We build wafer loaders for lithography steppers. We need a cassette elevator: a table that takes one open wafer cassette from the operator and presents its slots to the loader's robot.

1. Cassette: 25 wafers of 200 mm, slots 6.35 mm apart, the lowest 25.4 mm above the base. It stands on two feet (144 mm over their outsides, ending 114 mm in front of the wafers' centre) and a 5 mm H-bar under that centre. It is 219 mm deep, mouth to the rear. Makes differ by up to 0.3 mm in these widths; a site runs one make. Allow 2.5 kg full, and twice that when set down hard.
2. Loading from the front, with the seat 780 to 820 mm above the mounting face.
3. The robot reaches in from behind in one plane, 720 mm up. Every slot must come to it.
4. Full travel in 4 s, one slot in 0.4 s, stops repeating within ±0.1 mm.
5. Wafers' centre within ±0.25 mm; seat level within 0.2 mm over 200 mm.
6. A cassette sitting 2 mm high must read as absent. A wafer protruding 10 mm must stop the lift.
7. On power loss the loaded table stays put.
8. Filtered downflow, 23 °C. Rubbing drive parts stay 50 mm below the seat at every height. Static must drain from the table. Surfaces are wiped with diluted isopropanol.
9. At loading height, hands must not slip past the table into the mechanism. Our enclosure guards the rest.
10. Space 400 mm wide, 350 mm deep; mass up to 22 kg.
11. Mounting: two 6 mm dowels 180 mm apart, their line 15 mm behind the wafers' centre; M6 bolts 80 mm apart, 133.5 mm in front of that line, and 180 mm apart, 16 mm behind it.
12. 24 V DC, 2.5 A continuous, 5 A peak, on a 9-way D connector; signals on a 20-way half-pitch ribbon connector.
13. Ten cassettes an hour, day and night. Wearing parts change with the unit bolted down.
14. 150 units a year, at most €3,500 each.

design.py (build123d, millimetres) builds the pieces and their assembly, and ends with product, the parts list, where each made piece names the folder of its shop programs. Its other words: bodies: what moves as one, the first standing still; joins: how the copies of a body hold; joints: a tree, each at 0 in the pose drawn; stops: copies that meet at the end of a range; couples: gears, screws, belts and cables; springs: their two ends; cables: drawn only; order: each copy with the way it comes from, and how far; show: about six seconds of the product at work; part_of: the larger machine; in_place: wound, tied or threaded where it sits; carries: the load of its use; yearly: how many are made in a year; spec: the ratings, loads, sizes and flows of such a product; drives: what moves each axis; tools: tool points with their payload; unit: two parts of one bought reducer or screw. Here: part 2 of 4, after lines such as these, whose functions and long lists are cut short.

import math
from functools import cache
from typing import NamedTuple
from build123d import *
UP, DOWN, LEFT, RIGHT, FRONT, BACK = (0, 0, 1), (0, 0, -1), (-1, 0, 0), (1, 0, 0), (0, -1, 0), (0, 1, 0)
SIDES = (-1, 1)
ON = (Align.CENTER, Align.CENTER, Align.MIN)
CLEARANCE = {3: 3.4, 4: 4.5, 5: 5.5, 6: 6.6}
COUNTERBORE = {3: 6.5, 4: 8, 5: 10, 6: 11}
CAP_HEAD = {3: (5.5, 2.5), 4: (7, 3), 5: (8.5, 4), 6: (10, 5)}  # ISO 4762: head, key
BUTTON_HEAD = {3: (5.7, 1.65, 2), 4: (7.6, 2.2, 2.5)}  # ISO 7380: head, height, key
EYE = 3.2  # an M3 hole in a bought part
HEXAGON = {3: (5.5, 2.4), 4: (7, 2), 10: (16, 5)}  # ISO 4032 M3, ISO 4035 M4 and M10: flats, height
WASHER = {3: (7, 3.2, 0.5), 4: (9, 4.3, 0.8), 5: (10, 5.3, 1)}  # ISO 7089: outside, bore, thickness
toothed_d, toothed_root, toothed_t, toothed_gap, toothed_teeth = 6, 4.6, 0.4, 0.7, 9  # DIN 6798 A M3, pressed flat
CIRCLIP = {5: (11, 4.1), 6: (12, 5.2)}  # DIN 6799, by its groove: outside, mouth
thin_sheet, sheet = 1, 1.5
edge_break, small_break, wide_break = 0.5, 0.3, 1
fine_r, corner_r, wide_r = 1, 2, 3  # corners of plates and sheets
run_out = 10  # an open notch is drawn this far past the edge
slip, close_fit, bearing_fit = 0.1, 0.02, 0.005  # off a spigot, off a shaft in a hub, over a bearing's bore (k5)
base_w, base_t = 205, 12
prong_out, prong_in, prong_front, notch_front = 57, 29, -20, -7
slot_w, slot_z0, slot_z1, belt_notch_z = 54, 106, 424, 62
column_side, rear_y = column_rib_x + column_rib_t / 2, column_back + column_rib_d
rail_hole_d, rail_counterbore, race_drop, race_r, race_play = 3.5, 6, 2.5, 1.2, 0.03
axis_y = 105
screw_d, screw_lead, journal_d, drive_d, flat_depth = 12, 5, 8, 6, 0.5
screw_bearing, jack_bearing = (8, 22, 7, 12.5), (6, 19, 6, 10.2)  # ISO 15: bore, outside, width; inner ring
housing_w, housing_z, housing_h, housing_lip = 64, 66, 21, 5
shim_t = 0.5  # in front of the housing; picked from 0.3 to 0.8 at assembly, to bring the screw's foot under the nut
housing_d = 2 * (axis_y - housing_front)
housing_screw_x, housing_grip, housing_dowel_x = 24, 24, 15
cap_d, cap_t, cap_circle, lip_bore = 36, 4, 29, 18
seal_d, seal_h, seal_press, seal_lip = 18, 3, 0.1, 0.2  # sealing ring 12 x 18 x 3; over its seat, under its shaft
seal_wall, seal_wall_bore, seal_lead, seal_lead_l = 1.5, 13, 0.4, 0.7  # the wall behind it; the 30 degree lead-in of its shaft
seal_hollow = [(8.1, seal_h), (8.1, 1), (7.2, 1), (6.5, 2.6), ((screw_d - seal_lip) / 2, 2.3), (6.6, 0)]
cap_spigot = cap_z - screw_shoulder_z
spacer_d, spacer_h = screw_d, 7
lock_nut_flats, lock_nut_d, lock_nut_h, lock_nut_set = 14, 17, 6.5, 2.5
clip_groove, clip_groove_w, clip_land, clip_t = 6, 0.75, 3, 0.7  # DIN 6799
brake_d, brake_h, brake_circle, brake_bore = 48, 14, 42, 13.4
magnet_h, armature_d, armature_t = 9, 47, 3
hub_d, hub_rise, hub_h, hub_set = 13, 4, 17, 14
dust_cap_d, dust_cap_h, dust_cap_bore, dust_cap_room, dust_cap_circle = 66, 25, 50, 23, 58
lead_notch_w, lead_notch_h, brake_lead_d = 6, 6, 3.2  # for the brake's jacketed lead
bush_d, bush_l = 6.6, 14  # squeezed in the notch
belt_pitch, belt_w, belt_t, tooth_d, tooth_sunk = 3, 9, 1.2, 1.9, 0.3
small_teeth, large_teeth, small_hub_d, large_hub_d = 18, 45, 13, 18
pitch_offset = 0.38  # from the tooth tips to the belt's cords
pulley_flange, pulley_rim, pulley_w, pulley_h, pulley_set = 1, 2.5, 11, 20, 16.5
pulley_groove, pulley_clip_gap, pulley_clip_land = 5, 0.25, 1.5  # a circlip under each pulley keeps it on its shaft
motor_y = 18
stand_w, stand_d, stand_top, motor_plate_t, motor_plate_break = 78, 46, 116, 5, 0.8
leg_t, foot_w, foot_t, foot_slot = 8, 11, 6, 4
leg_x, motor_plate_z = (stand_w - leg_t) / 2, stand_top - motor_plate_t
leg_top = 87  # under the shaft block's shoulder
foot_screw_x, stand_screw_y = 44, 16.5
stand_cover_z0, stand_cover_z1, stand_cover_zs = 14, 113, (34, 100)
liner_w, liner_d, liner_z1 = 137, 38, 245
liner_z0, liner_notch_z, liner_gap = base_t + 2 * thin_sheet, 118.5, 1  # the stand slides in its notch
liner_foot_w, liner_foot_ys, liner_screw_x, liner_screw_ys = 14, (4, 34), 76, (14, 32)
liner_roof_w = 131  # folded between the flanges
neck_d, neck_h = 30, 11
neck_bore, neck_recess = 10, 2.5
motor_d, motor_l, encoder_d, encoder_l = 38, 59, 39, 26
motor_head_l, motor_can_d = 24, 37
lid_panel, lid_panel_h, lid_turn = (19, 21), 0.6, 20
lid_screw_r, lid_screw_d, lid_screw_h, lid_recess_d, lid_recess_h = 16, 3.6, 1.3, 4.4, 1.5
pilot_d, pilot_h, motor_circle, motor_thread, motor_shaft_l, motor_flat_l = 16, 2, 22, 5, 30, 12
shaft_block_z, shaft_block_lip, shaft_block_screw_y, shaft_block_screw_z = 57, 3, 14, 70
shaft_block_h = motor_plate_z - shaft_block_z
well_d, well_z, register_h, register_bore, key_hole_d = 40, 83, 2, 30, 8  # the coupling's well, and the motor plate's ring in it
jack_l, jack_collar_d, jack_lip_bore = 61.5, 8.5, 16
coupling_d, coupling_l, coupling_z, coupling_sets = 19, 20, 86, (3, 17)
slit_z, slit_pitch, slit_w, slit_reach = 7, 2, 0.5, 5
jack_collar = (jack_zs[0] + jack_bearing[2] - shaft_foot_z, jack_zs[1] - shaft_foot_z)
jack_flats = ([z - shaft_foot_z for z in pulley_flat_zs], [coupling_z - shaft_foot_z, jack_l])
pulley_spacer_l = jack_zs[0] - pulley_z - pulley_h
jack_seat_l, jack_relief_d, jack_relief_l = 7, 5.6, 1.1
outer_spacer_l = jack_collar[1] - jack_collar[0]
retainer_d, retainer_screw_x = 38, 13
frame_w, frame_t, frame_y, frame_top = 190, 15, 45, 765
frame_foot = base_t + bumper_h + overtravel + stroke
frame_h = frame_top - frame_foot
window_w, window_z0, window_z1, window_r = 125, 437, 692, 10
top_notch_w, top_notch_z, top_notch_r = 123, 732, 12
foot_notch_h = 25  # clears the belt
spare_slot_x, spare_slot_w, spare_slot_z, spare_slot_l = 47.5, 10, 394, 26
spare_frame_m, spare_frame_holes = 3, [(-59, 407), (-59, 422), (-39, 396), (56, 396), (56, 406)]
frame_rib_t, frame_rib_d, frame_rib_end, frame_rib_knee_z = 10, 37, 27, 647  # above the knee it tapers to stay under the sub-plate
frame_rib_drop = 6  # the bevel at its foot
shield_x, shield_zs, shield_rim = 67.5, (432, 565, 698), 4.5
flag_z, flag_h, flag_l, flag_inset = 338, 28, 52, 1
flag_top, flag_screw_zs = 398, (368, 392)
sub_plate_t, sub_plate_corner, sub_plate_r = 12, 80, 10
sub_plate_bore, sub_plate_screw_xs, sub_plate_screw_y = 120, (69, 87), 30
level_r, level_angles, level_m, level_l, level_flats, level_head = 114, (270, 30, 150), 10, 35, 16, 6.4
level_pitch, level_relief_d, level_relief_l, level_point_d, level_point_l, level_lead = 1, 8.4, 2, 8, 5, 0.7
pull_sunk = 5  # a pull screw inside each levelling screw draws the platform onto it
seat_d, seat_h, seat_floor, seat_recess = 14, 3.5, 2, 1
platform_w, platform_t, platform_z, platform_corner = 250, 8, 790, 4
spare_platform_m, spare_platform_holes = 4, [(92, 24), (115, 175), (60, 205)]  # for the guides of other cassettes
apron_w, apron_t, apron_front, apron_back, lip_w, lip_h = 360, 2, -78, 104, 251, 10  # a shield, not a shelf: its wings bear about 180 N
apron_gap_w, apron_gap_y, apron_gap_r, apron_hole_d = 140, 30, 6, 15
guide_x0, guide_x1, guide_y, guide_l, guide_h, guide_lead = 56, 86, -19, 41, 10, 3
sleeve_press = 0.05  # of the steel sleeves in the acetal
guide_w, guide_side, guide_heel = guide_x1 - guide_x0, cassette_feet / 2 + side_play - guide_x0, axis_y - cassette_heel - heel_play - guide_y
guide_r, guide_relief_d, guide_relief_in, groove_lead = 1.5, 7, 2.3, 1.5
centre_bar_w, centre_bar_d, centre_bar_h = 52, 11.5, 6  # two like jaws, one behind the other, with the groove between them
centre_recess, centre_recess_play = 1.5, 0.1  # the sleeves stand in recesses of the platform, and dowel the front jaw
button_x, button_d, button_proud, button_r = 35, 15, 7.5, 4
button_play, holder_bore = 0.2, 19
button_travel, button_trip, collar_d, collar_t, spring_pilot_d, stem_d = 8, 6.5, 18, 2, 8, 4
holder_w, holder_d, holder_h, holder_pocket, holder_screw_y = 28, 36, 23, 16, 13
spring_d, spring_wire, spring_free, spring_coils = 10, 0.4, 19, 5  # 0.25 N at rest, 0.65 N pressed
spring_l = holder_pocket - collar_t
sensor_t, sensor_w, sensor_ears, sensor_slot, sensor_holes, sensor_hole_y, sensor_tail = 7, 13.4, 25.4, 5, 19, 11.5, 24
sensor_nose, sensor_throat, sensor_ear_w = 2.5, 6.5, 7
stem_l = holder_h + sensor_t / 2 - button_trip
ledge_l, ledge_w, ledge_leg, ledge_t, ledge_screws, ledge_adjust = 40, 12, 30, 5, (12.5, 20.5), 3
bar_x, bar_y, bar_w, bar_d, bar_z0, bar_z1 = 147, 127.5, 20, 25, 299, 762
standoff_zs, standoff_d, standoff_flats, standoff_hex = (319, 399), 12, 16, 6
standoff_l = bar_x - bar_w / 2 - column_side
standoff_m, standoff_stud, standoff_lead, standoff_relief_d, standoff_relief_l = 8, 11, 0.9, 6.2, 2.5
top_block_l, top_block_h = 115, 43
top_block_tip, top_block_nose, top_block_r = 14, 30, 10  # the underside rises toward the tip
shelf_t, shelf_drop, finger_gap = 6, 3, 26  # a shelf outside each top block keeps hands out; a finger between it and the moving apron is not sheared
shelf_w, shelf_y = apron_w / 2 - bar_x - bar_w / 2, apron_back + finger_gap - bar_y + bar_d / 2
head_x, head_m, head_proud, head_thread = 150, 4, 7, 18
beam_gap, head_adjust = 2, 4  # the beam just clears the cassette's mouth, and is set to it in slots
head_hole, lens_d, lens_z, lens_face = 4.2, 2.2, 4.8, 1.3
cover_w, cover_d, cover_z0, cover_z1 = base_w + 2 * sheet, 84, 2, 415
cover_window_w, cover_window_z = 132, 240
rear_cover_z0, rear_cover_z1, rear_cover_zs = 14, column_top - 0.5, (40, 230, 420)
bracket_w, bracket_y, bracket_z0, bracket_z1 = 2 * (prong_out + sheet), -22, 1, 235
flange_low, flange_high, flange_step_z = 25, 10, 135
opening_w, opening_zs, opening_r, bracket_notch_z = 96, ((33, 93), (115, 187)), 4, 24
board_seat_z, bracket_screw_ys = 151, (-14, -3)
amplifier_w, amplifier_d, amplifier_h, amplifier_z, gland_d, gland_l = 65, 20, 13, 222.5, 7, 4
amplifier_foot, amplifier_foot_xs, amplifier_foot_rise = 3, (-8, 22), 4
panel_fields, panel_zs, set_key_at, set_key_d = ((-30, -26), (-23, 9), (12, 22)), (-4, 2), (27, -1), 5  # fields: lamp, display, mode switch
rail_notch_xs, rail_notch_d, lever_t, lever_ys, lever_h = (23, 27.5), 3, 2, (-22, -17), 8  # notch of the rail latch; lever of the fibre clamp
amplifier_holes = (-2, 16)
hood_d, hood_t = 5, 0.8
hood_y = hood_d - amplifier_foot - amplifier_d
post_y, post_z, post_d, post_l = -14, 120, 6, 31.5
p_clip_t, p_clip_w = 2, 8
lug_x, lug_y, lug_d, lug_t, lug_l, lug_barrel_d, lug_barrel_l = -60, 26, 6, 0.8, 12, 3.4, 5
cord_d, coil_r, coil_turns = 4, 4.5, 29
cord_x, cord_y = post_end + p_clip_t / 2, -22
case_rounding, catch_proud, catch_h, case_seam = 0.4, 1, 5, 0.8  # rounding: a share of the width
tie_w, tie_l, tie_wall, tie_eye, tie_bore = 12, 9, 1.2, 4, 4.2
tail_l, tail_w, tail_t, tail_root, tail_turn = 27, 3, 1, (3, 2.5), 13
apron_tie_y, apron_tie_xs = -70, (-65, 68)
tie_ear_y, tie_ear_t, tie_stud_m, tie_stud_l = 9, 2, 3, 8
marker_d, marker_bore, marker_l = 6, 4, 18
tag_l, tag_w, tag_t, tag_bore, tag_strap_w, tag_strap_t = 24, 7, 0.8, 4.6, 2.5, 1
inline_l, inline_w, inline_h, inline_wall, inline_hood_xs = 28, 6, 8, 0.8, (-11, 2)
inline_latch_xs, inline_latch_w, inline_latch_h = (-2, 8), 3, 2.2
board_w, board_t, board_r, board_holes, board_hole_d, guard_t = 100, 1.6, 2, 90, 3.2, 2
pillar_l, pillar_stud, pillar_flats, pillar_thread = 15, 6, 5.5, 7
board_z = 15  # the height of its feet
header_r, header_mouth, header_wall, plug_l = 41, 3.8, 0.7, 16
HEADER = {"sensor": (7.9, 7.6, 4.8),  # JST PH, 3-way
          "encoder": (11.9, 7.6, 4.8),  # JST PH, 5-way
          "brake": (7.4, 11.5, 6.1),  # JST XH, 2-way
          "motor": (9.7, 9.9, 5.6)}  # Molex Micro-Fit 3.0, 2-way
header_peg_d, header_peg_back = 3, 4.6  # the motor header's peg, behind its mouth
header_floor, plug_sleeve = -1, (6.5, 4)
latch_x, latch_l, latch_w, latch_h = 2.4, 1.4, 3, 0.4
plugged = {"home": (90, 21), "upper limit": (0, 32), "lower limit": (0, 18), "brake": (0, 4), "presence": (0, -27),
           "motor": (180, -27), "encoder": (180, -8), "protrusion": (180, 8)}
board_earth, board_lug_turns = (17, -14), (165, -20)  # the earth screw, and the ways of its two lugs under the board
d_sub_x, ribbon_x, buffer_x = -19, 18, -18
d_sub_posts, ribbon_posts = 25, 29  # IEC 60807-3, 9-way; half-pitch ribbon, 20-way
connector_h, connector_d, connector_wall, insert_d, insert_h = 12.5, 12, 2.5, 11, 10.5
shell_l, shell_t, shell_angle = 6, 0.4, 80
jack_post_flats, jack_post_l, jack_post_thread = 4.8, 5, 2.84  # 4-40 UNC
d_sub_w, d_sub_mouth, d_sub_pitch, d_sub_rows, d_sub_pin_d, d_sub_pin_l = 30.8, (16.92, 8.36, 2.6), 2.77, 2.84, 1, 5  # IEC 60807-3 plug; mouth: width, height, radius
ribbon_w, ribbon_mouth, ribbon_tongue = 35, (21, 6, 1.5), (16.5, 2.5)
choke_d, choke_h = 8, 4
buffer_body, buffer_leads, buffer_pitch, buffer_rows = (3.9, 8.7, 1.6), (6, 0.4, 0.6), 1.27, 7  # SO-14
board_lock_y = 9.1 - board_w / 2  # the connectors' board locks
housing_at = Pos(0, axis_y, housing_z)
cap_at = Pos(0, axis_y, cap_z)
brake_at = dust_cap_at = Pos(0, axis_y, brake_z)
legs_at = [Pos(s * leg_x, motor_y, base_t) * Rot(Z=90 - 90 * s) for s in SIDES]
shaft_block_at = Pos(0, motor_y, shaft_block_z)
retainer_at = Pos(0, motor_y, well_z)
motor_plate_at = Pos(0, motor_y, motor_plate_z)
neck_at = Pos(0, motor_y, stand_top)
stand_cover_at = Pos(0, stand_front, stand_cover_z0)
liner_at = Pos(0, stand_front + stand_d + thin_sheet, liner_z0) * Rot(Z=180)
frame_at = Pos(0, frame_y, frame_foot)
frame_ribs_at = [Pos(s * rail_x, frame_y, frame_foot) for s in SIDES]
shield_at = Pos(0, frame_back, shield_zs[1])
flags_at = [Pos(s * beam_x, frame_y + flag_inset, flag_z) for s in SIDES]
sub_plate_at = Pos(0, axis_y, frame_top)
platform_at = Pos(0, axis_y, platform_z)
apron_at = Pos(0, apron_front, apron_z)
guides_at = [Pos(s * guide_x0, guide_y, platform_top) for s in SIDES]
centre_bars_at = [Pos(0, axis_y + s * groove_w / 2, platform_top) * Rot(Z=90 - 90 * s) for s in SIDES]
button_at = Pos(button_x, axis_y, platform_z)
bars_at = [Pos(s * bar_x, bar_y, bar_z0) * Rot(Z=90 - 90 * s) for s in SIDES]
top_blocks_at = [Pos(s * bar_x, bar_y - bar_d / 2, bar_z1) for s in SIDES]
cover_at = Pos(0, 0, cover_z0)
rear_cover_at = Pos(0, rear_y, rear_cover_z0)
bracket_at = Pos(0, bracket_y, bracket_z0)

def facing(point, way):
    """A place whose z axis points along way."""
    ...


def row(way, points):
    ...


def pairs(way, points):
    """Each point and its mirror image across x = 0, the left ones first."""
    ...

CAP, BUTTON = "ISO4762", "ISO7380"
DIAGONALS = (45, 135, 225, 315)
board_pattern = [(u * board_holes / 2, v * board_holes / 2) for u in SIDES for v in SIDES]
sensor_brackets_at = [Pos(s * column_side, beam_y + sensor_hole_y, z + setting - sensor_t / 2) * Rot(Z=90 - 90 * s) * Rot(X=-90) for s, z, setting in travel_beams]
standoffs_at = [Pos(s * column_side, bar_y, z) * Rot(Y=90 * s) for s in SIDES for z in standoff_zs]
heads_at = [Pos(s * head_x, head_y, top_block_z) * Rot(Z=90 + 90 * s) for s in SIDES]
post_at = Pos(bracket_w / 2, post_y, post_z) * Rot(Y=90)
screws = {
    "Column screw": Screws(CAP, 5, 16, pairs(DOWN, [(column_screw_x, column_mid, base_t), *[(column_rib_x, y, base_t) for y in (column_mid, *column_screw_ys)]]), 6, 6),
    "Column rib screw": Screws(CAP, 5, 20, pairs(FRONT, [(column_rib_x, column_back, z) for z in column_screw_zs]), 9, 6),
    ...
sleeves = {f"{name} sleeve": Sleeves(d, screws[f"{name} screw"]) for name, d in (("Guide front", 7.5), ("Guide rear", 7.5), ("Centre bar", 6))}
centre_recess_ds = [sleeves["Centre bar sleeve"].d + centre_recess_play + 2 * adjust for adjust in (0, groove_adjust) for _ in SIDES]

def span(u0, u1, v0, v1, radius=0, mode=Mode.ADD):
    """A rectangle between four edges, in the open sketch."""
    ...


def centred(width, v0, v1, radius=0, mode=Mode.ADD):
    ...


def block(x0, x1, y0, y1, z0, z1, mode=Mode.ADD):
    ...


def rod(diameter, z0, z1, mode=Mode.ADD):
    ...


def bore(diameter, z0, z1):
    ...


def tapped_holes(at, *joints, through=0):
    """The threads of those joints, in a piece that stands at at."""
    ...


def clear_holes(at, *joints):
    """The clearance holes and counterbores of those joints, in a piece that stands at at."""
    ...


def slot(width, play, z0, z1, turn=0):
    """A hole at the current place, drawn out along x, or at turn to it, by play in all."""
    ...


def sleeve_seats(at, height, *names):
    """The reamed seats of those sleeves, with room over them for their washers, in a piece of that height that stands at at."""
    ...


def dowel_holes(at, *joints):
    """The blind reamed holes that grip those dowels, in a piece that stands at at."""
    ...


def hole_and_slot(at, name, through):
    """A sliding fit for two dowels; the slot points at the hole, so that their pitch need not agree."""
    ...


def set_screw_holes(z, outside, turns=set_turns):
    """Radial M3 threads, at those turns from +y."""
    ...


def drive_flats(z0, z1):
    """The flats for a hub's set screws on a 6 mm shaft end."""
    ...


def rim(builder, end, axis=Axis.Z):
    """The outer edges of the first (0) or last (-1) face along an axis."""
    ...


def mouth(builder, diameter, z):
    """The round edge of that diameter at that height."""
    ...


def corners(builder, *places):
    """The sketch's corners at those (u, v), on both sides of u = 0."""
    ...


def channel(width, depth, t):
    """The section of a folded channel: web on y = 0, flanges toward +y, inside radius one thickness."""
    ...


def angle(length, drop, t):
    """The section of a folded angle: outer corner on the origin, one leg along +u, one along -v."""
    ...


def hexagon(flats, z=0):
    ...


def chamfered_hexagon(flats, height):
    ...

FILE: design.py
def make_bearing_housing():
    with BuildPart() as part:
        with BuildSketch():
            Rectangle(housing_w, housing_d)
            Circle(seal_wall_bore / 2, mode=Mode.SUBTRACT)
        extrude(amount=housing_h)
        bore(screw_bearing[1], housing_lip, housing_h)  # H7, for the matched pair of 708 bearings
        bore(seal_d, seal_wall, housing_lip)  # H7, for the lower sealing ring
        chamfer(mouth(part, screw_bearing[1], housing_h), edge_break)
        chamfer(mouth(part, seal_d, housing_lip), small_break)
        clear_holes(housing_at, "Housing screw")
        dowel_holes(housing_at, "Housing dowel")
        tapped_holes(housing_at, "Cap screw")
    return part.part


def make_housing_shim():
    with BuildPart() as part:
        with BuildSketch(Plane.XZ):
            RectangleRounded(housing_w, housing_h, fine_r)
            with Locations([(s * x, 0) for s in SIDES for x in (housing_screw_x, housing_dowel_x)]):
                Circle(screws["Housing screw"].clearance / 2, mode=Mode.SUBTRACT)
        extrude(amount=-shim_t)
    return part.part


@cache
def make_shaft_seal():
    """Its back lies on z = 0, and its lip points up, toward the grease."""
    outside = (seal_d + seal_press) / 2
    with BuildPart() as part:
        with BuildSketch(Plane.XZ):
            Polygon((outside - small_break, 0), (outside, small_break), (outside, seal_h), *seal_hollow, align=None)
        revolve()
    return part.part


def make_bearing_cap():
    """Clamps the outer rings of the face-to-face pair together, which gives it the preload that is ground into it, and holds the upper seal."""
    with BuildPart() as part:
        rod(cap_d, 0, cap_t)
        rod(screw_bearing[1] - slip, -cap_spigot, 0)
        chamfer(rim(part, 0) + rim(part, -1), small_break)
        bore(seal_wall_bore, -cap_spigot, cap_t)
        bore(seal_d, -cap_spigot, cap_t - seal_wall)  # H8, for the upper sealing ring
        chamfer(mouth(part, seal_d, -cap_spigot), small_break)
        clear_holes(cap_at, "Cap screw")
    return part.part


def make_dust_cap():
    """Shuts in the brake and the screw's turning end, which lie under the cassette; it lifts off the brake's lead."""
    with BuildPart() as part:
        rod(dust_cap_d, 0, dust_cap_h)
        chamfer(rim(part, 0) + rim(part, -1), small_break)
        bore(dust_cap_bore, 0, dust_cap_room)
        block(0, dust_cap_d / 2, -lead_notch_w / 2, lead_notch_w / 2, 0, lead_notch_h, Mode.SUBTRACT)
        clear_holes(dust_cap_at, "Dust cap screw")
    return part.part


def make_lead_bush():
    """Keeps the brake's lead off the edges of the dust cap's notch, and grips it there."""
    with BuildPart() as part:
        with BuildSketch(Plane.YZ):
            Circle(bush_d / 2)
            Circle(brake_lead_d / 2, mode=Mode.SUBTRACT)
        extrude(amount=bush_l)
    return part.part


def make_bearing_spacer():
    """The lower seal runs on it."""
    with BuildPart() as part:
        rod(spacer_d, 0, spacer_h - seal_lead_l)
        with Locations((0, 0, spacer_h - seal_lead_l)):
            Cone(spacer_d / 2, spacer_d / 2 - seal_lead, seal_lead_l, align=ON)
        bore(journal_d + slip, 0, spacer_h)
    return part.part


def make_lock_nut():
    """Clamps the inner rings of the fixed pair against the screw's collar."""
    with BuildPart() as part:
        with BuildSketch():
            Circle(lock_nut_d / 2)
            Rectangle(lock_nut_flats, lock_nut_flats, mode=Mode.INTERSECT)
            Circle(journal_d / 2, mode=Mode.SUBTRACT)
        extrude(amount=lock_nut_h)
        set_screw_holes(lock_nut_set, lock_nut_flats, [0])  # without the brass pad that the set screw presses on the thread
    return part.part


@cache
def make_inner_ring(size):
    inside, _, width, ring = size
    with BuildPart() as part:
        rod(ring, 0, width)
        bore(inside, 0, width)
    return part.part


@cache
def make_outer_ring(size):
    _, outside, width, ring = size
    with BuildPart() as part:
        rod(outside, 0, width)
        chamfer(rim(part, 0) + rim(part, -1), small_break)
        bore(ring + slip, 0, width)
    return part.part


@cache
def make_circlip(groove):
    outside, gap = CIRCLIP[groove]
    with BuildPart() as part:
        with BuildSketch():
            Circle(outside / 2)
            Circle(groove / 2, mode=Mode.SUBTRACT)
            span(0, outside, -gap / 2, gap / 2, mode=Mode.SUBTRACT)
        extrude(amount=clip_t)
    return part.part


def make_brake():
    with BuildPart() as part:
        rod(brake_d, 0, magnet_h)  # magnet with its springs
        rod(armature_d, magnet_h, magnet_h + armature_t)  # armature and friction disc
        rod(brake_d, magnet_h + armature_t, brake_h)
        bore(brake_bore, 0, brake_h)
        clear_holes(brake_at, "Brake screw")
    return part.part


def make_brake_hub():
    with BuildPart() as part:
        rod(hub_d, 0, hub_h)
        bore(drive_d, 0, hub_h)
        set_screw_holes(hub_set, hub_d)
    return part.part


# ---------------------------------------------------------------- belt stage and motor

def tip_radius(teeth):
    return teeth * belt_pitch / (2 * math.pi) - pitch_offset


def make_pulley(teeth, hub):
    tip = tip_radius(teeth)
    with BuildPart() as part:
        with BuildSketch(Plane.XY.offset(pulley_flange)):
            Circle(tip)
            with PolarLocations(tip - tooth_sunk, teeth):
                Circle(tooth_d / 2, mode=Mode.SUBTRACT)
        extrude(amount=pulley_w)
        for z in (0, pulley_flange + pulley_w):
            rod(round(2 * (tip + pulley_rim)), z, z + pulley_flange)
        rod(hub, 0, pulley_h)
        bore(drive_d, 0, pulley_h)
        set_screw_holes(pulley_set, hub)
    return part.part


def make_belt():
    small, large, centres = tip_radius(small_teeth), tip_radius(large_teeth), axis_y - motor_y
    lean = math.asin((large - small) / centres)
    with BuildPart() as part:
        for grow, mode in ((belt_t, Mode.ADD), (0, Mode.SUBTRACT)):
            near, far = ([Vector(s * (r + grow) * math.cos(lean), y - (r + grow) * math.sin(lean)) for s in SIDES] for r, y in ((small, 0), (large, centres)))
            with BuildSketch():
                with BuildLine():
                    ThreePointArc(near[0], (0, -small - grow), near[1])
                    Line(near[1], far[1])
                    ThreePointArc(far[1], (0, centres + large + grow), far[0])
                    Line(far[0], near[0])
                make_face()
                if not grow:  # teeth on the free spans only
                    with Locations([a + (b - a).normalized() * k for a, b in zip(near, far) for k in range(3 * belt_pitch, centres - 3 * belt_pitch, belt_pitch)]):
                        Circle(tooth_d / 2, mode=Mode.SUBTRACT)
            extrude(amount=belt_w, mode=mode)
    return part.part


@cache
def make_motor_leg():
    """An angle whose slotted foot lets the stand slide to tension the belt."""
    at = legs_at[1]
    with BuildPart() as part:
        with BuildSketch(Plane.XZ):
            centred(leg_t, 0, leg_top - base_t)
            span(0, leg_t / 2 + foot_w, 0, foot_t)
        extrude(amount=stand_d / 2, both=True)
        with BuildSketch():
            with Locations([(foot_screw_x - leg_x, s * stand_screw_y) for s in SIDES]):
                SlotCenterToCenter(foot_slot, CLEARANCE[4], rotation=90)
        extrude(amount=foot_t, mode=Mode.SUBTRACT)
        clear_holes(at, "Shaft block screw")
        tapped_holes(at, "Stand cover screw")
        tapped_holes(legs_at[0], "Stand cover screw")  # in both edges, so that it serves on either side
    return part.part


def make_shaft_block():
    """Rests on the legs by its shoulders. Its well is bored in line with the bearing seat, and centres the motor plate."""
    floor = well_z - shaft_block_z
    with BuildPart() as part:
        with BuildSketch(Plane.XZ):
            centred(stand_w - 2 * leg_t, 0, shaft_block_h)
            centred(stand_w, leg_top - shaft_block_z, shaft_block_h)
        extrude(amount=stand_d / 2, both=True)
        bore(jack_lip_bore, 0, shaft_block_lip)
        bore(jack_bearing[1], shaft_block_lip, floor)  # H7, for two 626 bearings
        bore(well_d, floor, shaft_block_h)  # H7
        chamfer(mouth(part, jack_bearing[1], floor) + mouth(part, well_d, shaft_block_h), edge_break)
        with Locations(row(FRONT, [(0, 0, coupling_z + z - shaft_block_z) for z in coupling_sets])):  # a key reaches the coupling's set screws
            bore(key_hole_d, 0, stand_d / 2)
        tapped_holes(shaft_block_at, "Shaft block screw", "Retainer screw", "Motor plate screw", "Stand cover screw")
    return part.part


def make_bearing_retainer():
    with BuildPart() as part:
        with BuildSketch():
            Circle(retainer_d / 2)
            Circle(jack_lip_bore / 2, mode=Mode.SUBTRACT)
        extrude(amount=sheet)
        clear_holes(retainer_at, "Retainer screw")
    return part.part


def make_outer_spacer():
    """Lies between the outer rings of the jack shaft's bearings."""
    with BuildPart() as part:
        rod(jack_bearing[1] - slip, 0, outer_spacer_l)
        bore(jack_lip_bore, 0, outer_spacer_l)
    return part.part


def make_pulley_spacer():
    """The small pulley's shoulder: it lies against the lower bearing's inner ring, and brings the two pulleys in line."""
    with BuildPart() as part:
        rod(jack_collar_d, 0, pulley_spacer_l)
        bore(drive_d + slip, 0, pulley_spacer_l)
    return part.part


def make_jack_shaft():
    """Takes the belt's pull off the motor. A ground seat for a 626 bearing lies on each side of its collar."""
    low, high = jack_collar
    with BuildPart() as part:
        rod(drive_d - close_fit, 0, pulley_clip_land)
        chamfer(rim(part, 0), small_break)
        rod(pulley_groove, pulley_clip_land, pulley_clip_land + clip_groove_w)  # DIN 6799
        rod(drive_d - close_fit, pulley_clip_land + clip_groove_w, low - jack_seat_l)
        rod(drive_d + bearing_fit, low - jack_seat_l, low - jack_relief_l)
        rod(jack_relief_d, low - jack_relief_l, high + jack_relief_l)
        rod(jack_collar_d, low, high)
        rod(drive_d + bearing_fit, high + jack_relief_l, high + jack_seat_l)
        rod(drive_d - close_fit, high + jack_seat_l, jack_l)
        chamfer(rim(part, -1), edge_break)
        for ends in jack_flats:
            drive_flats(*ends)
    return part.part


def make_coupling():
    with BuildPart() as part:
        rod(coupling_d, 0, coupling_l)
        chamfer(rim(part, 0) + rim(part, -1), edge_break)
        bore(drive_d, 0, coupling_l)
        with Locations([Pos(Z=slit_z + k * slit_pitch) * Rot(Z=turn) for k, turn in enumerate((0, 180, 90, 270))]):
            block(-slit_reach, coupling_d, -coupling_d, coupling_d, -slit_w / 2, slit_w / 2, Mode.SUBTRACT)
        for z in coupling_sets:
            set_screw_holes(z, coupling_d)
    return part.part


def make_motor_plate():
    with BuildPart() as part:
        with BuildSketch():
            Rectangle(stand_w, stand_d)
            Circle(pilot_d / 2, mode=Mode.SUBTRACT)
        extrude(amount=motor_plate_t)
        chamfer(rim(part, -1), motor_plate_break)
        chamfer(mouth(part, pilot_d, motor_plate_t), small_break)
        rod(well_d - close_fit, -register_h, 0)  # centres it in the shaft block
        chamfer(rim(part, 0), small_break)
        bore(register_bore, -register_h, 0)
        clear_holes(motor_plate_at, "Motor plate screw", "Motor screw")
    return part.part


def make_motor_spacer():
    with BuildPart() as part:
        rod(neck_d, 0, neck_h)
        rod(pilot_d - 2 * close_fit, -pilot_h, 0)
        chamfer(rim(part, 0), small_break)
        bore(neck_bore, -pilot_h, neck_h)
        bore(pilot_d, neck_h - neck_recess, neck_h)  # H7, for the motor's pilot
        chamfer(mouth(part, pilot_d, neck_h), small_break)
        clear_holes(neck_at, "Motor screw")
    return part.part


def make_motor():
    top = motor_l + encoder_l
    with BuildPart() as part:
        rod(motor_d, 0, motor_head_l)
        rod(motor_can_d, motor_head_l, motor_l)
        rod(encoder_d, motor_l, top)
        chamfer(rim(part, 0) + rim(part, -1), wide_break)
        rod(pilot_d - 2 * close_fit, -pilot_h, 0)
        with BuildSketch(Plane.XY.offset(top)):  # raised panel on the encoder's lid
            Rectangle(*lid_panel, rotation=lid_turn)
        extrude(amount=lid_panel_h)
        with Locations((0, 0, top - lid_recess_h)), PolarLocations(lid_screw_r, 2, lid_turn):  # the lid's screws
            bore(lid_recess_d, 0, lid_recess_h)
            rod(lid_screw_d, 0, lid_screw_h)
        bore(drive_d + 2 * race_play, -pilot_h, motor_l)
        with PolarLocations(motor_circle / 2, 4, DIAGONALS[0]):
            bore(3, 0, motor_thread)
    return part.part


def make_motor_shaft():
    with BuildPart() as part:
        rod(drive_d, -motor_shaft_l, motor_l - 1)
        chamfer(rim(part, 0), small_break)
        drive_flats(-motor_shaft_l, motor_flat_l - motor_shaft_l)
    return part.part


def make_stand_cover():
    with BuildPart() as part:
        with BuildSketch(Plane.XZ):
            centred(stand_w, 0, stand_cover_z1 - stand_cover_z0, fine_r)
        extrude(amount=thin_sheet)
        clear_holes(stand_cover_at, "Stand cover screw")
    return part.part


def make_bay_liner():
    """Lines and roofs the motor's bay, so that no hand reaches the moving frame through the cover's window."""
    height, (foot_back, foot_front) = liner_z1 - liner_z0, liner_foot_ys
    with BuildPart() as part:
        foot = Plane((liner_w / 2 - thin_sheet, foot_back, base_t - liner_z0), x_dir=RIGHT, z_dir=BACK) * angle(liner_foot_w, liner_foot_w, thin_sheet)
        mirror(extrude(foot, foot_front - foot_back), Plane.YZ)  # two feet stand on the base plate
        extrude(channel(liner_w, liner_d, thin_sheet), height)
        extrude(Plane.YZ * Pos(0, height + 2 * thin_sheet) * angle(liner_d, liner_d, thin_sheet), liner_roof_w / 2, both=True)
        with BuildSketch(Plane.XZ):
            centred(stand_w + 2 * liner_gap, -run_out, liner_notch_z - liner_z0, fine_r)
            centred(stand_w + 2 * (foot_w + liner_gap), -run_out, base_t + foot_t + liner_gap - liner_z0, fine_r)
        extrude(amount=-thin_sheet, mode=Mode.SUBTRACT)
        clear_holes(liner_at, "Liner screw")
    return part.part


# ---------------------------------------------------------------- lift frame

def make_lift_frame():
    with BuildPart() as part:
        with BuildSketch(Plane.XZ):
            centred(frame_w, 0, frame_h)
            centred(window_w, window_z0 - frame_foot, window_z1 - frame_foot, window_r, Mode.SUBTRACT)
            centred(top_notch_w, top_notch_z - frame_foot, frame_h + top_notch_r, top_notch_r, Mode.SUBTRACT)
            centred(slot_w, -window_r, foot_notch_h, window_r, Mode.SUBTRACT)
            with Locations([(s * spare_slot_x, spare_slot_z - frame_foot) for s in SIDES]):
                SlotOverall(spare_slot_l, spare_slot_w, rotation=90, mode=Mode.SUBTRACT)
            with Locations([(x, z - frame_foot) for x, z in spare_frame_holes]):
                Circle(spare_frame_m / 2, mode=Mode.SUBTRACT)
        extrude(amount=-frame_t)
        clear_holes(frame_at, "Guide block screw", "Nut bracket screw", "Frame rib screw")
        dowel_holes(frame_at, "Sub-plate dowel")
        tapped_holes(frame_at, "Sub-plate screw", "Flag screw")
        tapped_holes(frame_at, "Shield screw", through=frame_t)
    return part.part


@cache
def make_frame_rib():
    with BuildPart() as part:
        with BuildSketch(Plane.YZ):
            Polygon((0, 0), (0, frame_h), (-frame_rib_end, frame_h), (-frame_rib_d, frame_rib_knee_z - frame_foot), (-frame_rib_d, frame_rib_drop), (-frame_rib_end, 0), align=None)
        extrude(amount=frame_rib_t / 2, both=True)
        tapped_holes(frame_ribs_at[1], "Frame rib screw", "Sub-plate screw")
    return part.part


def make_shield():
    """Closes the frame's window from behind."""
    with BuildPart() as part:
        with BuildSketch(Plane.XZ):
            RectangleRounded(2 * (shield_x + shield_rim), shield_zs[-1] - shield_zs[0] + 2 * shield_rim, corner_r)
        extrude(amount=-thin_sheet)
        clear_holes(shield_at, "Shield screw")
    return part.part


@cache
def make_flag():
    """Its tang lies on the frame's edge; its blade passes under the rail plate's ear and through the travel sensors."""
    with BuildPart() as part:
        with BuildSketch(Plane.YZ) as outline:
            span(0, flag_l, 0, flag_h)
            span(0, frame_t - 2 * flag_inset, 0, flag_top - flag_z)
            fillet(outline.vertices(), fine_r)
        extrude(amount=sheet / 2, both=True)
        clear_holes(flags_at[1], "Flag screw")
    return part.part


@cache
def make_sensor_bracket():
    """A slice of angle: the sensor lies on the leg along x, and the slot in the leg along y sets its height."""
    with BuildPart() as part:
        with BuildSketch():
            span(0, ledge_l, 0, ledge_t)
            span(0, ledge_t, 0, ledge_leg)
        extrude(amount=ledge_w / 2, both=True)
        with BuildSketch(Plane.YZ):
            with Locations((sum(ledge_screws) / 2, 0)):
                SlotCenterToCenter(ledge_screws[1] - ledge_screws[0] + 2 * ledge_adjust, CLEARANCE[3])
        extrude(amount=ledge_t, mode=Mode.SUBTRACT)
        tapped_holes(sensor_brackets_at[-1], "Travel sensor screw", through=ledge_t)
    return part.part


@cache
def make_slot_sensor():
    """The beam crosses the slot over the origin; the fork opens toward -y."""
    with BuildPart() as part:
        with BuildSketch():
            centred(sensor_w, -sensor_nose, sensor_tail)
            centred(sensor_ears, sensor_hole_y - sensor_ear_w / 2, sensor_hole_y + sensor_ear_w / 2, corner_r)
            centred(sensor_slot, -sensor_nose, sensor_throat, mode=Mode.SUBTRACT)
            with Locations([(s * sensor_holes / 2, sensor_hole_y) for s in SIDES]):
                Circle(EYE / 2, mode=Mode.SUBTRACT)
        extrude(amount=sensor_t)
    return part.part


# ---------------------------------------------------------------- table

def make_sub_plate():
    """An octagon as wide as the platform, which stands on its three levelling screws."""
    with BuildPart() as part:
        with BuildSketch() as outline:
            Rectangle(platform_w, platform_w)
            chamfer(outline.vertices(), sub_plate_corner)
            fillet(outline.vertices(), sub_plate_r)
            Circle(sub_plate_bore / 2, mode=Mode.SUBTRACT)
            with PolarLocations(level_r, 3, level_angles[0]):
                Circle(level_m / 2, mode=Mode.SUBTRACT)  # M10 x 1
        extrude(amount=sub_plate_t)
        chamfer(rim(part, 0) + rim(part, -1), edge_break)
        clear_holes(sub_plate_at, "Sub-plate screw")
        hole_and_slot(sub_plate_at, "Sub-plate dowel", sub_plate_t)
    return part.part


def make_platform():
    with BuildPart() as part:
        with BuildSketch() as outline:
            Rectangle(platform_w, platform_w)
            chamfer(outline.vertices(), platform_corner)
        extrude(amount=platform_t)
        chamfer(rim(part, -1), wide_break)
        with Locations((button_x, 0)):
            bore(button_d, 0, platform_t)
        with Locations([(s * x, y - axis_y) for s in SIDES for x, y in spare_platform_holes]):
            bore(spare_platform_m, 0, platform_t)
        with PolarLocations(level_r, 3, level_angles[0]):
            bore(seat_d, 0, seat_recess)
        for place, diameter in zip(screws["Centre bar screw"].places, centre_recess_ds):
            with Locations(platform_at.inverse() * place):
                bore(diameter, 0, centre_recess)
        tapped_holes(platform_at, "Pull screw", "Apron screw", "Guide front screw", "Guide rear screw", "Centre bar screw", "Holder screw", "Table earth screw",
                     through=platform_t)
    return part.part


@cache
def make_levelling_screw():
    """A hollow M10 x 1 screw, head down, with a plain point that the platform stands on."""
    with BuildPart() as part:
        with Locations((0, 0, -level_head)):
            add(chamfered_hexagon(level_flats, level_head))
        rod(level_relief_d, 0, level_relief_l)
        rod(level_m, level_relief_l, level_l - level_point_l)
        chamfer(rim(part, -1), level_lead)
        rod(level_point_d - slip, level_l - level_point_l, level_l)
        chamfer(rim(part, -1), small_break)
        bore(CLEARANCE[screws["Pull screw"].m], -level_head, level_l)
        bore(COUNTERBORE[screws["Pull screw"].m], -level_head, pull_sunk - level_head)
    return part.part


@cache
def make_levelling_seat():
    """A cup under the platform for the tip of a levelling screw."""
    with BuildPart() as part:
        rod(seat_d - slip, -seat_h, seat_recess)
        chamfer(rim(part, 0) + rim(part, -1), small_break)
        bore(level_point_d, -seat_h, -seat_floor)
        bore(CLEARANCE[screws["Pull screw"].m], -seat_h, seat_recess)
    return part.part


def make_apron():
    depth = apron_back - apron_front
    with BuildPart() as part:
        with BuildSketch():
            centred(apron_w, 0, depth, corner_r)
            centred(apron_gap_w, apron_gap_y - apron_front, depth + run_out, apron_gap_r, Mode.SUBTRACT)
            with Locations((0, axis_y - level_r - apron_front)):
                Circle(apron_hole_d / 2, mode=Mode.SUBTRACT)  # clears the front levelling seat
            with Locations([(x, apron_tie_y + tie_ear_y - apron_front) for x in apron_tie_xs]):
                Circle(tie_stud_m / 2, mode=Mode.SUBTRACT)  # for flush self-clinching M3 studs
        extrude(amount=apron_t)
        # A lip folded down from the front edge stiffens it.
        extrude(Plane.YZ * Pos(-2 * apron_t, apron_t) * angle(lip_h, lip_h, apron_t), lip_w / 2, both=True)
        clear_holes(apron_at, "Apron screw")
    return part.part


@cache
def make_corner_guide_right():
    """Takes one rear foot of the cassette; the chamfer leads it in, the relief clears a square corner, and the play in its sleeves sets the width."""
    with BuildPart() as part:
        with BuildSketch():
            span(-guide_w, guide_w, 0, 2 * guide_l)
            span(-guide_w / 2, guide_side, guide_heel, 1.5 * guide_l, guide_r, Mode.SUBTRACT)
        extrude(amount=guide_h)
        chamfer(part.faces().sort_by(Axis.Z)[-1].inner_wires()[0].edges(), guide_lead)
        block(0, guide_w, 0, guide_l, 0, guide_h, Mode.INTERSECT)
        with Locations((guide_side - guide_relief_in, guide_heel + guide_relief_in)):
            bore(guide_relief_d, 0, guide_h)
        sleeve_seats(guides_at[1], guide_h, "Guide front sleeve", "Guide rear sleeve")
    return part.part


def make_corner_guide_left():
    with BuildPart() as part:
        mirror(make_corner_guide_right(), Plane.YZ)
    return part.part


@cache
def make_centre_bar():
    """One jaw of the groove for the cassette's H-bar; its flank lies on y = 0. The front jaw is the datum, and the rear one is set to the cassette."""
    with BuildPart() as part:
        with BuildSketch(Plane.YZ) as section:
            span(0, centre_bar_d, 0, centre_bar_h)
            chamfer(corners(section, (0, centre_bar_h)), groove_lead)
        extrude(amount=centre_bar_w / 2, both=True)
        sleeve_seats(centre_bars_at[1], centre_bar_h, "Centre bar sleeve")
    return part.part


@cache
def make_sleeve(name):
    sleeve = sleeves[name]
    with BuildPart() as part:
        rod(sleeve.d + sleeve_press, 0, sleeve.length)
        chamfer(rim(part, 0), small_break)
        bore(sleeve.joint.clearance, 0, sleeve.length)
    return part.part


def make_button():
    """The H-bar presses it flush with the platform; in the last millimetre its stem breaks the beam of the presence sensor."""
    with BuildPart() as part:
        rod(button_d - button_play, 0, platform_t + button_proud)
        fillet(rim(part, -1), button_r)
        rod(collar_d, -collar_t, 0)
        rod(spring_pilot_d, button_travel - holder_pocket, -collar_t)
        rod(stem_d - button_play, -stem_l, button_travel - holder_pocket)
    return part.part


def make_button_spring():
    with BuildPart() as part:
        rod(spring_d, 0, spring_l)
        bore(spring_d - 2 * spring_wire, 0, spring_l)
    return part.part

def make_button_holder():
    with BuildPart() as part:
        with BuildSketch():
            RectangleRounded(holder_w, holder_d, corner_r)
            Circle(stem_d / 2, mode=Mode.SUBTRACT)
        extrude(amount=-holder_h)
        bore(holder_bore, -holder_pocket, 0)
        clear_holes(button_at, "Holder screw")
        tapped_holes(button_at, "Presence sensor screw")
    return part.part


# ---------------------------------------------------------------- side bars

@cache
def make_standoff():
    with BuildPart() as part:
        rod(standoff_d, 0, standoff_l - standoff_hex)
        with Locations((0, 0, standoff_l - standoff_hex)):
            add(chamfered_hexagon(standoff_flats, standoff_hex))
        rod(standoff_relief_d, -standoff_relief_l, 0)  # thread relief
        rod(standoff_m, -standoff_stud, -standoff_relief_l)
        chamfer(rim(part, 0), standoff_lead)
        tapped_holes(standoffs_at[-1], "Side bar screw")
    return part.part


@cache
def make_side_bar():
    with BuildPart() as part:
        with BuildSketch():
            Rectangle(bar_w, bar_d)
        extrude(amount=bar_z1 - bar_z0)
        chamfer(rim(part, -1), wide_break)
        clear_holes(bars_at[1], "Side bar screw")
        tapped_holes(bars_at[1], "Top block screw")
    return part.part


@cache
def make_top_block_right():
    """Reaches back from the side bar and holds a fibre head beside the cassette's mouth."""
    at, under_tip = top_blocks_at[1], top_block_h - top_block_tip
    with BuildPart() as part:
        with BuildSketch(Plane.YZ) as outline:
            Polygon((0, 0), (bar_d, 0), (top_block_l - top_block_nose, under_tip), (top_block_l, under_tip), (top_block_l, top_block_h), (0, top_block_h), align=None)
            fillet(corners(outline, (top_block_l - top_block_nose, under_tip)), top_block_r)
        extrude(amount=bar_w / 2, both=True)
        chamfer(rim(part, -1), wide_break)
        with BuildSketch(Plane.XY.offset(top_block_h - shelf_drop)):  # shelf against hands
            span(0, bar_w / 2 + shelf_w, shelf_y, top_block_l - wide_break, corner_r)
        extrude(amount=-shelf_t)
        clear_holes(at, "Top block screw")
        with Locations(at.inverse() * heads_at[1]):
            slot(head_hole, 2 * head_adjust, -top_block_tip, 0, 90)
    return part.part


def make_top_block_left():
    with BuildPart() as part:
        mirror(make_top_block_right(), Plane.YZ)
    return part.part


@cache
def make_fibre_head():
    """An M4 barrel whose lens looks along +x."""
    with BuildPart() as part:
        rod(head_m, -head_thread, head_proud)
        chamfer(rim(part, -1), edge_break)
        with Locations(facing((0, 0, lens_z), RIGHT)):
            bore(lens_d, lens_face, head_m / 2)
    return part.part


# ---------------------------------------------------------------- covers and bracket

def make_front_cover():
    with BuildPart() as part:
        extrude(channel(cover_w, cover_d, sheet), cover_z1 - cover_z0)
        with BuildSketch(Plane.XZ):
            centred(cover_window_w, -run_out, cover_window_z - cover_z0, wide_r)
        extrude(amount=-sheet, mode=Mode.SUBTRACT)
        clear_holes(cover_at, "Front cover screw")
    return part.part


def make_rear_cover():
    with BuildPart() as part:
        with BuildSketch(Plane.XZ):
            centred(2 * column_side, 0, rear_cover_z1 - rear_cover_z0, corner_r)
        extrude(amount=-thin_sheet)
        clear_holes(rear_cover_at, "Rear cover screw")
    return part.part


def make_board_bracket():
    height = bracket_z1 - bracket_z0
    with BuildPart() as part:
        extrude(channel(bracket_w, flange_low, sheet), height)
        with BuildSketch(Plane.YZ):
            span(flange_high, 2 * flange_low, flange_step_z - bracket_z0, 2 * height, opening_r)
        extrude(amount=bracket_w, both=True, mode=Mode.SUBTRACT)
        with BuildSketch(Plane.XZ):
            for sill, lintel in opening_zs:
                centred(opening_w, sill - bracket_z0, lintel - bracket_z0, opening_r)
            centred(2 * prong_in, -run_out, bracket_notch_z - bracket_z0, opening_r)
            with Locations([(x, board_seat_z - bracket_z0 + z) for x, z in board_pattern]):
                Circle(CLEARANCE[3] / 2)  # for the board's feet
        extrude(amount=-sheet, mode=Mode.SUBTRACT)
        clear_holes(bracket_at, "Board bracket screw", "Amplifier screw", "Cord post screw", "Bracket tie screw")
    return part.part


def make_cord_post():
    with BuildPart() as part:
        rod(post_d, 0, post_l)
        chamfer(rim(part, 0) + rim(part, -1), small_break)
        tapped_holes(post_at, "Cord post screw", "Cord clip screw")
    return part.part


# ---------------------------------------------------------------- electrics

def make_amplifier():
    face = hood_y - hood_d + hood_t
    with BuildPart() as part:
        with BuildSketch(Plane.XZ.offset(amplifier_foot)):
            Rectangle(amplifier_w, amplifier_h)
        extrude(amount=amplifier_d - hood_d)
        with BuildSketch(Plane.XZ.offset(-hood_y)):  # panel under the hood
            Rectangle(amplifier_w - 2 * hood_t, amplifier_h - 2 * hood_t)
        extrude(amount=hood_d - hood_t)
        block(*amplifier_foot_xs, -amplifier_foot, 0, -amplifier_h / 2, amplifier_h / 2 + amplifier_foot_rise)
        block(*rail_notch_xs, -amplifier_foot - rail_notch_d, -amplifier_foot, -amplifier_h / 2, amplifier_h / 2, Mode.SUBTRACT)
        block(-amplifier_w / 2 - lever_t, -amplifier_w / 2, *lever_ys, -lever_h / 2, lever_h / 2)
        with BuildSketch(Plane.XZ.offset(-face)):
            for field in panel_fields:
                span(*field, *panel_zs)
            with Locations(set_key_at):
                Circle(set_key_d / 2)
        extrude(amount=-hood_t, mode=Mode.SUBTRACT)
        with Locations(pairs(RIGHT, [(amplifier_w / 2, -amplifier_foot - amplifier_d / 2, 0)])):  # fibre clamp and cable sleeve
            rod(gland_d, 0, gland_l)
        with Locations(row(BACK, [(x, 0, 0) for x in amplifier_holes])):
            bore(3, -8, 0)
    return part.part


def make_amplifier_hood():
    with BuildPart() as part:
        with BuildSketch(Plane.XZ):
            Rectangle(amplifier_w, amplifier_h)
        extrude(amount=hood_d)
        chamfer(rim(part, 0, Axis.Y), edge_break)
        with BuildSketch(Plane.XZ):
            Rectangle(amplifier_w - 2 * hood_t, amplifier_h - 2 * hood_t)
        extrude(amount=hood_d - hood_t, mode=Mode.SUBTRACT)
    return part.part


def make_board():
    way, spot = plugged["motor"]
    with BuildPart() as part:
        with BuildSketch():
            RectangleRounded(board_w, board_w, board_r)
            with Locations(*board_pattern, board_earth, *[(x + s * posts / 2, board_lock_y) for x, posts in ((d_sub_x, d_sub_posts), (ribbon_x, ribbon_posts)) for s in SIDES]):
                Circle(board_hole_d / 2, mode=Mode.SUBTRACT)
            with Locations(Rot(Z=way) * Pos(header_r + header_mouth - header_peg_back, spot)):
                Circle(header_peg_d / 2, mode=Mode.SUBTRACT)
        extrude(amount=board_t)
    return part.part


def make_board_guard():
    with BuildPart() as part:
        with BuildSketch():
            RectangleRounded(board_w, board_w, board_r)
            with Locations(board_pattern):
                Circle(CLEARANCE[3] / 2, mode=Mode.SUBTRACT)
        extrude(amount=guard_t)
    return part.part


@cache
def make_pillar():
    with BuildPart() as part:
        extrude(hexagon(pillar_flats), pillar_l)
        rod(3, -pillar_stud, 0)
        bore(3, pillar_l - pillar_thread, pillar_l)
    return part.part


@cache
def make_board_foot():
    with BuildPart() as part:
        extrude(hexagon(pillar_flats), board_z)
        bore(3, 0, board_z)
    return part.part


def header_room(kind, mode):
    width, _, height = HEADER[kind]
    block(header_floor, header_mouth, header_wall - width / 2, width / 2 - header_wall, header_wall, height - header_wall, mode)


@cache
def make_header(kind):
    """A side-entry header whose mouth looks along +x."""
    width, depth, height = HEADER[kind]
    with BuildPart() as part:
        block(header_mouth - depth, header_mouth, -width / 2, width / 2, 0, height)
        header_room(kind, Mode.SUBTRACT)  # without its pins and keyways
        block(latch_x - latch_l, latch_x + slip / 2, -latch_w / 2 - slip, latch_w / 2 + slip, height - header_wall, height, Mode.SUBTRACT)  # window for the plug's latch
    return part.part


@cache
def make_plug(kind):
    height = HEADER[kind][2]
    with BuildPart() as part:
        header_room(kind, Mode.ADD)
        with BuildSketch(Plane.XZ):  # latch
            with Locations((latch_x, height - header_wall)):
                Polygon((-latch_l, 0), (0, 0), (0, latch_h), (-latch_h, latch_h), align=None)
        extrude(amount=latch_w / 2, both=True)
        with BuildSketch(Plane.YZ.offset(header_mouth)):  # sleeve over the wires
            with Locations((0, height / 2)):
                SlotOverall(*plug_sleeve)
        extrude(amount=plug_l - header_mouth)
    return part.part


def d_outline(width, height, radius):
    """A rounded D, wide side up; the width is taken over its corners."""
    with BuildSketch() as outline:
        Trapezoid(width + 2 * radius * (1 / math.tan(math.radians(shell_angle / 2)) - 1), height, shell_angle, rotation=180)
        fillet(outline.vertices(), radius)
    return outline.sketch


connector_face = Plane.XZ.shift_origin((0, 0, connector_h / 2))


def edge_connector(width, opening, post_pitch):
    """A right-angle connector with a D shell and two jack posts; its flange stands on y = 0 and it looks toward -y."""
    mouth_w, mouth_h, mouth_r = opening
    with BuildPart() as part:
        block(-width / 2, width / 2, 0, connector_wall, 0, connector_h)
        block(-width / 2, width / 2, connector_wall, connector_d, 0, connector_wall)
        block(-mouth_w / 2, mouth_w / 2, connector_wall, insert_d, connector_wall, insert_h)
        extrude(connector_face * d_outline(mouth_w + 2 * shell_t, mouth_h + 2 * shell_t, mouth_r + shell_t), shell_l)
        extrude(connector_face * d_outline(*opening), shell_l, mode=Mode.SUBTRACT)
        with BuildSketch(connector_face):
            with GridLocations(post_pitch, 0, 2, 1):
                RegularPolygon(jack_post_flats / 2, 6, major_radius=False)
                Circle(jack_post_thread / 2, mode=Mode.SUBTRACT)
        extrude(amount=jack_post_l)
    return part.part


def make_power_connector():
    with BuildPart() as part:
        add(edge_connector(d_sub_w, d_sub_mouth, d_sub_posts))
        with BuildSketch(connector_face):
            for s, pins in zip(SIDES, (4, 5)):
                with Locations((0, s * d_sub_rows / 2)), GridLocations(d_sub_pitch, 0, pins, 1):
                    Circle(d_sub_pin_d / 2)
        extrude(amount=d_sub_pin_l)
    return part.part


def make_signal_connector():
    with BuildPart() as part:
        add(edge_connector(ribbon_w, ribbon_mouth, ribbon_posts))
        with BuildSketch(connector_face):  # the tongue without its contacts
            Rectangle(*ribbon_tongue)
        extrude(amount=shell_l)
    return part.part


def make_choke():
    with BuildPart() as part:
        rod(choke_d, 0, choke_h)
        chamfer(rim(part, -1), edge_break)
    return part.part


def make_buffer():
    with BuildPart() as part:
        Box(*buffer_body, align=ON)
        with GridLocations(0, buffer_pitch, 1, buffer_rows):
            Box(*buffer_leads, align=ON)
    return part.part


@cache
def make_marker():
    with BuildPart() as part:
        with BuildSketch(Plane.YZ):
            Circle(marker_d / 2)
            Circle(marker_bore / 2, mode=Mode.SUBTRACT)
        extrude(amount=marker_l / 2, both=True)
    return part.part


@cache
def make_tag():
    """A tie round a cable that runs along x, with its flag beside it."""
    root = (tag_bore + tag_strap_t) / 2
    with BuildPart() as part:
        with BuildSketch(Plane.YZ):
            Circle(tag_bore / 2 + tag_strap_t)
            Circle(tag_bore / 2, mode=Mode.SUBTRACT)
        extrude(amount=tag_strap_w / 2, both=True)
        with BuildSketch():
            centred(tag_l, root, root + tag_w, corner_r)
        extrude(amount=tag_t / 2, both=True)
    return part.part


def make_inline_connector():
    side, top = inline_w / 2 + inline_wall, inline_h / 2 + inline_wall
    with BuildPart() as part:
        Box(inline_l, inline_w, inline_h)
        block(*inline_hood_xs, -side, side, -top, top)
        block(*inline_latch_xs, -inline_w / 2 - inline_latch_h, -inline_w / 2, -inline_latch_w / 2, inline_latch_w / 2)
    return part.part


def make_earth_lug():
    """A ring terminal whose barrel looks along +x."""
    with BuildPart() as part:
        with BuildSketch():
            Circle(lug_d / 2)
            span(0, lug_l, -lug_barrel_d / 2, lug_barrel_d / 2)
            Circle(EYE / 2, mode=Mode.SUBTRACT)
        extrude(amount=lug_t)
        with Locations(facing((lug_l, 0, (lug_barrel_d + lug_t) / 2), LEFT)):
            rod(lug_barrel_d, 0, lug_barrel_l)
    return part.part


def make_cord_clip():
    """A P-clip: the cord runs along z, the screw along x."""
    reach = post_y - cord_y
    with BuildPart() as part:
        with BuildSketch():
            Circle((cord_d + p_clip_t) / 2)
            centred(p_clip_t, 0, reach + p_clip_w / 2)
            Circle(cord_d / 2, mode=Mode.SUBTRACT)
        extrude(amount=p_clip_w / 2, both=True)
        with Locations(facing((0, reach, 0), RIGHT)):
            bore(EYE, -p_clip_t, p_clip_t)
    return part.part


@cache
def make_ferrite(diameter, length, hole):
    """A split core in its hinged case; the cable runs along x."""
    with BuildPart() as part:
        with BuildSketch(Plane.YZ):
            RectangleRounded(diameter, diameter, case_rounding * diameter)
        extrude(amount=length / 2, both=True)
        chamfer(rim(part, 0, Axis.X) + rim(part, -1, Axis.X), wide_break)
        with Locations([(0, s * diameter / 2, 0) for s in SIDES]):  # seam between the halves
            Box(length, 2 * case_seam, case_seam, mode=Mode.SUBTRACT)
        with Locations([(s * length / 4, 0, 0) for s in SIDES]):  # hinges and catches
            Box(length / 5, diameter + 2 * catch_proud, catch_h)
        Cylinder(hole / 2, length, rotation=(0, 90, 0), mode=Mode.SUBTRACT)
    return part.part


@cache
def make_tie_mount(tail=0, ear=False):
    """A base with its tie, stuck down or screwed down by an ear; the cable runs along x."""
    with BuildPart() as part:
        with BuildSketch():
            RectangleRounded(tie_w, tie_w, fine_r)
        extrude(amount=tie_wall)
        with BuildSketch(Plane.YZ):
            centred(tie_bore + 2 * tie_wall, 0, tie_eye + tie_bore / 2 + tie_wall, fine_r)
            with Locations((0, tie_eye)):
                Circle(tie_bore / 2, mode=Mode.SUBTRACT)
        extrude(amount=tie_l / 2, both=True)
        if tail:
            with Locations(Pos(*tail_root, tie_eye + (tie_bore + tie_wall) / 2) * Rot(Z=tail_turn)):
                block(-tail, 0, -tail_w / 2, tail_w / 2, 0, tail_t)
        if ear:
            with BuildSketch():
                centred(tie_l, -tie_ear_y - tie_l / 2, -tie_bore / 2, fine_r)
            extrude(amount=tie_ear_t)
            with Locations((0, -tie_ear_y)):
                bore(EYE, 0, tie_ear_t)
    return part.part


# ---------------------------------------------------------------- fasteners

@cache
def make_screw(standard, m, length):
    with BuildPart() as part:
        if standard == CAP:
            (head, key), height = CAP_HEAD[m], m
            rod(head, 0, height)
            chamfer(rim(part, -1), m / 12)
        else:
            head, height, key = BUTTON_HEAD[m]
            with BuildSketch(Plane.XZ):
                with BuildLine():
                    Polyline((0.65 * key, height), (0, height), (0, 0), (head / 2, 0), (head / 2, 0.15 * height))
                    RadiusArc((0.65 * key, height), (head / 2, 0.15 * height), 0.55 * head)
                make_face()
            revolve()
        rod(m, -length, 0)
        chamfer(rim(part, 0), 0.12 * m)
        extrude(hexagon(key, height), -0.55 * height, mode=Mode.SUBTRACT)
    return part.part


@cache
def make_set_screw(length):  # M3
    with BuildPart() as part:
        rod(3, -length, 0)
        chamfer(rim(part, 0), 0.35)
        extrude(hexagon(1.5), -1.5, mode=Mode.SUBTRACT)
    return part.part


@cache
def make_dowel(d, length):
    with BuildPart() as part:
        rod(d + 0.01, 0, length)  # m6
        chamfer(rim(part, 0) + rim(part, -1), d / 10)
    return part.part


@cache
def make_stud():
    with BuildPart() as part:
        rod(tie_stud_m, 0, tie_stud_l)
        chamfer(rim(part, -1), 0.12 * tie_stud_m)
    return part.part


@cache
def make_nut(m):
    with BuildPart() as part:
        add(chamfered_hexagon(*HEXAGON[m]))
        bore(m, 0, HEXAGON[m][1])
    return part.part


@cache
def make_washer(m):
    outside, inside, thickness = WASHER[m]
    with BuildPart() as part:
        rod(outside, 0, thickness)
        bore(inside, 0, thickness)
    return part.part


@cache
def make_toothed_washer():
    with BuildPart() as part:
        with BuildSketch():
            Circle(toothed_d / 2)
            Circle(EYE / 2, mode=Mode.SUBTRACT)
            with PolarLocations(toothed_d / 2, toothed_teeth):
                Rectangle(toothed_d - toothed_root, toothed_gap, mode=Mode.SUBTRACT)
        extrude(amount=toothed_t)
    return part.part
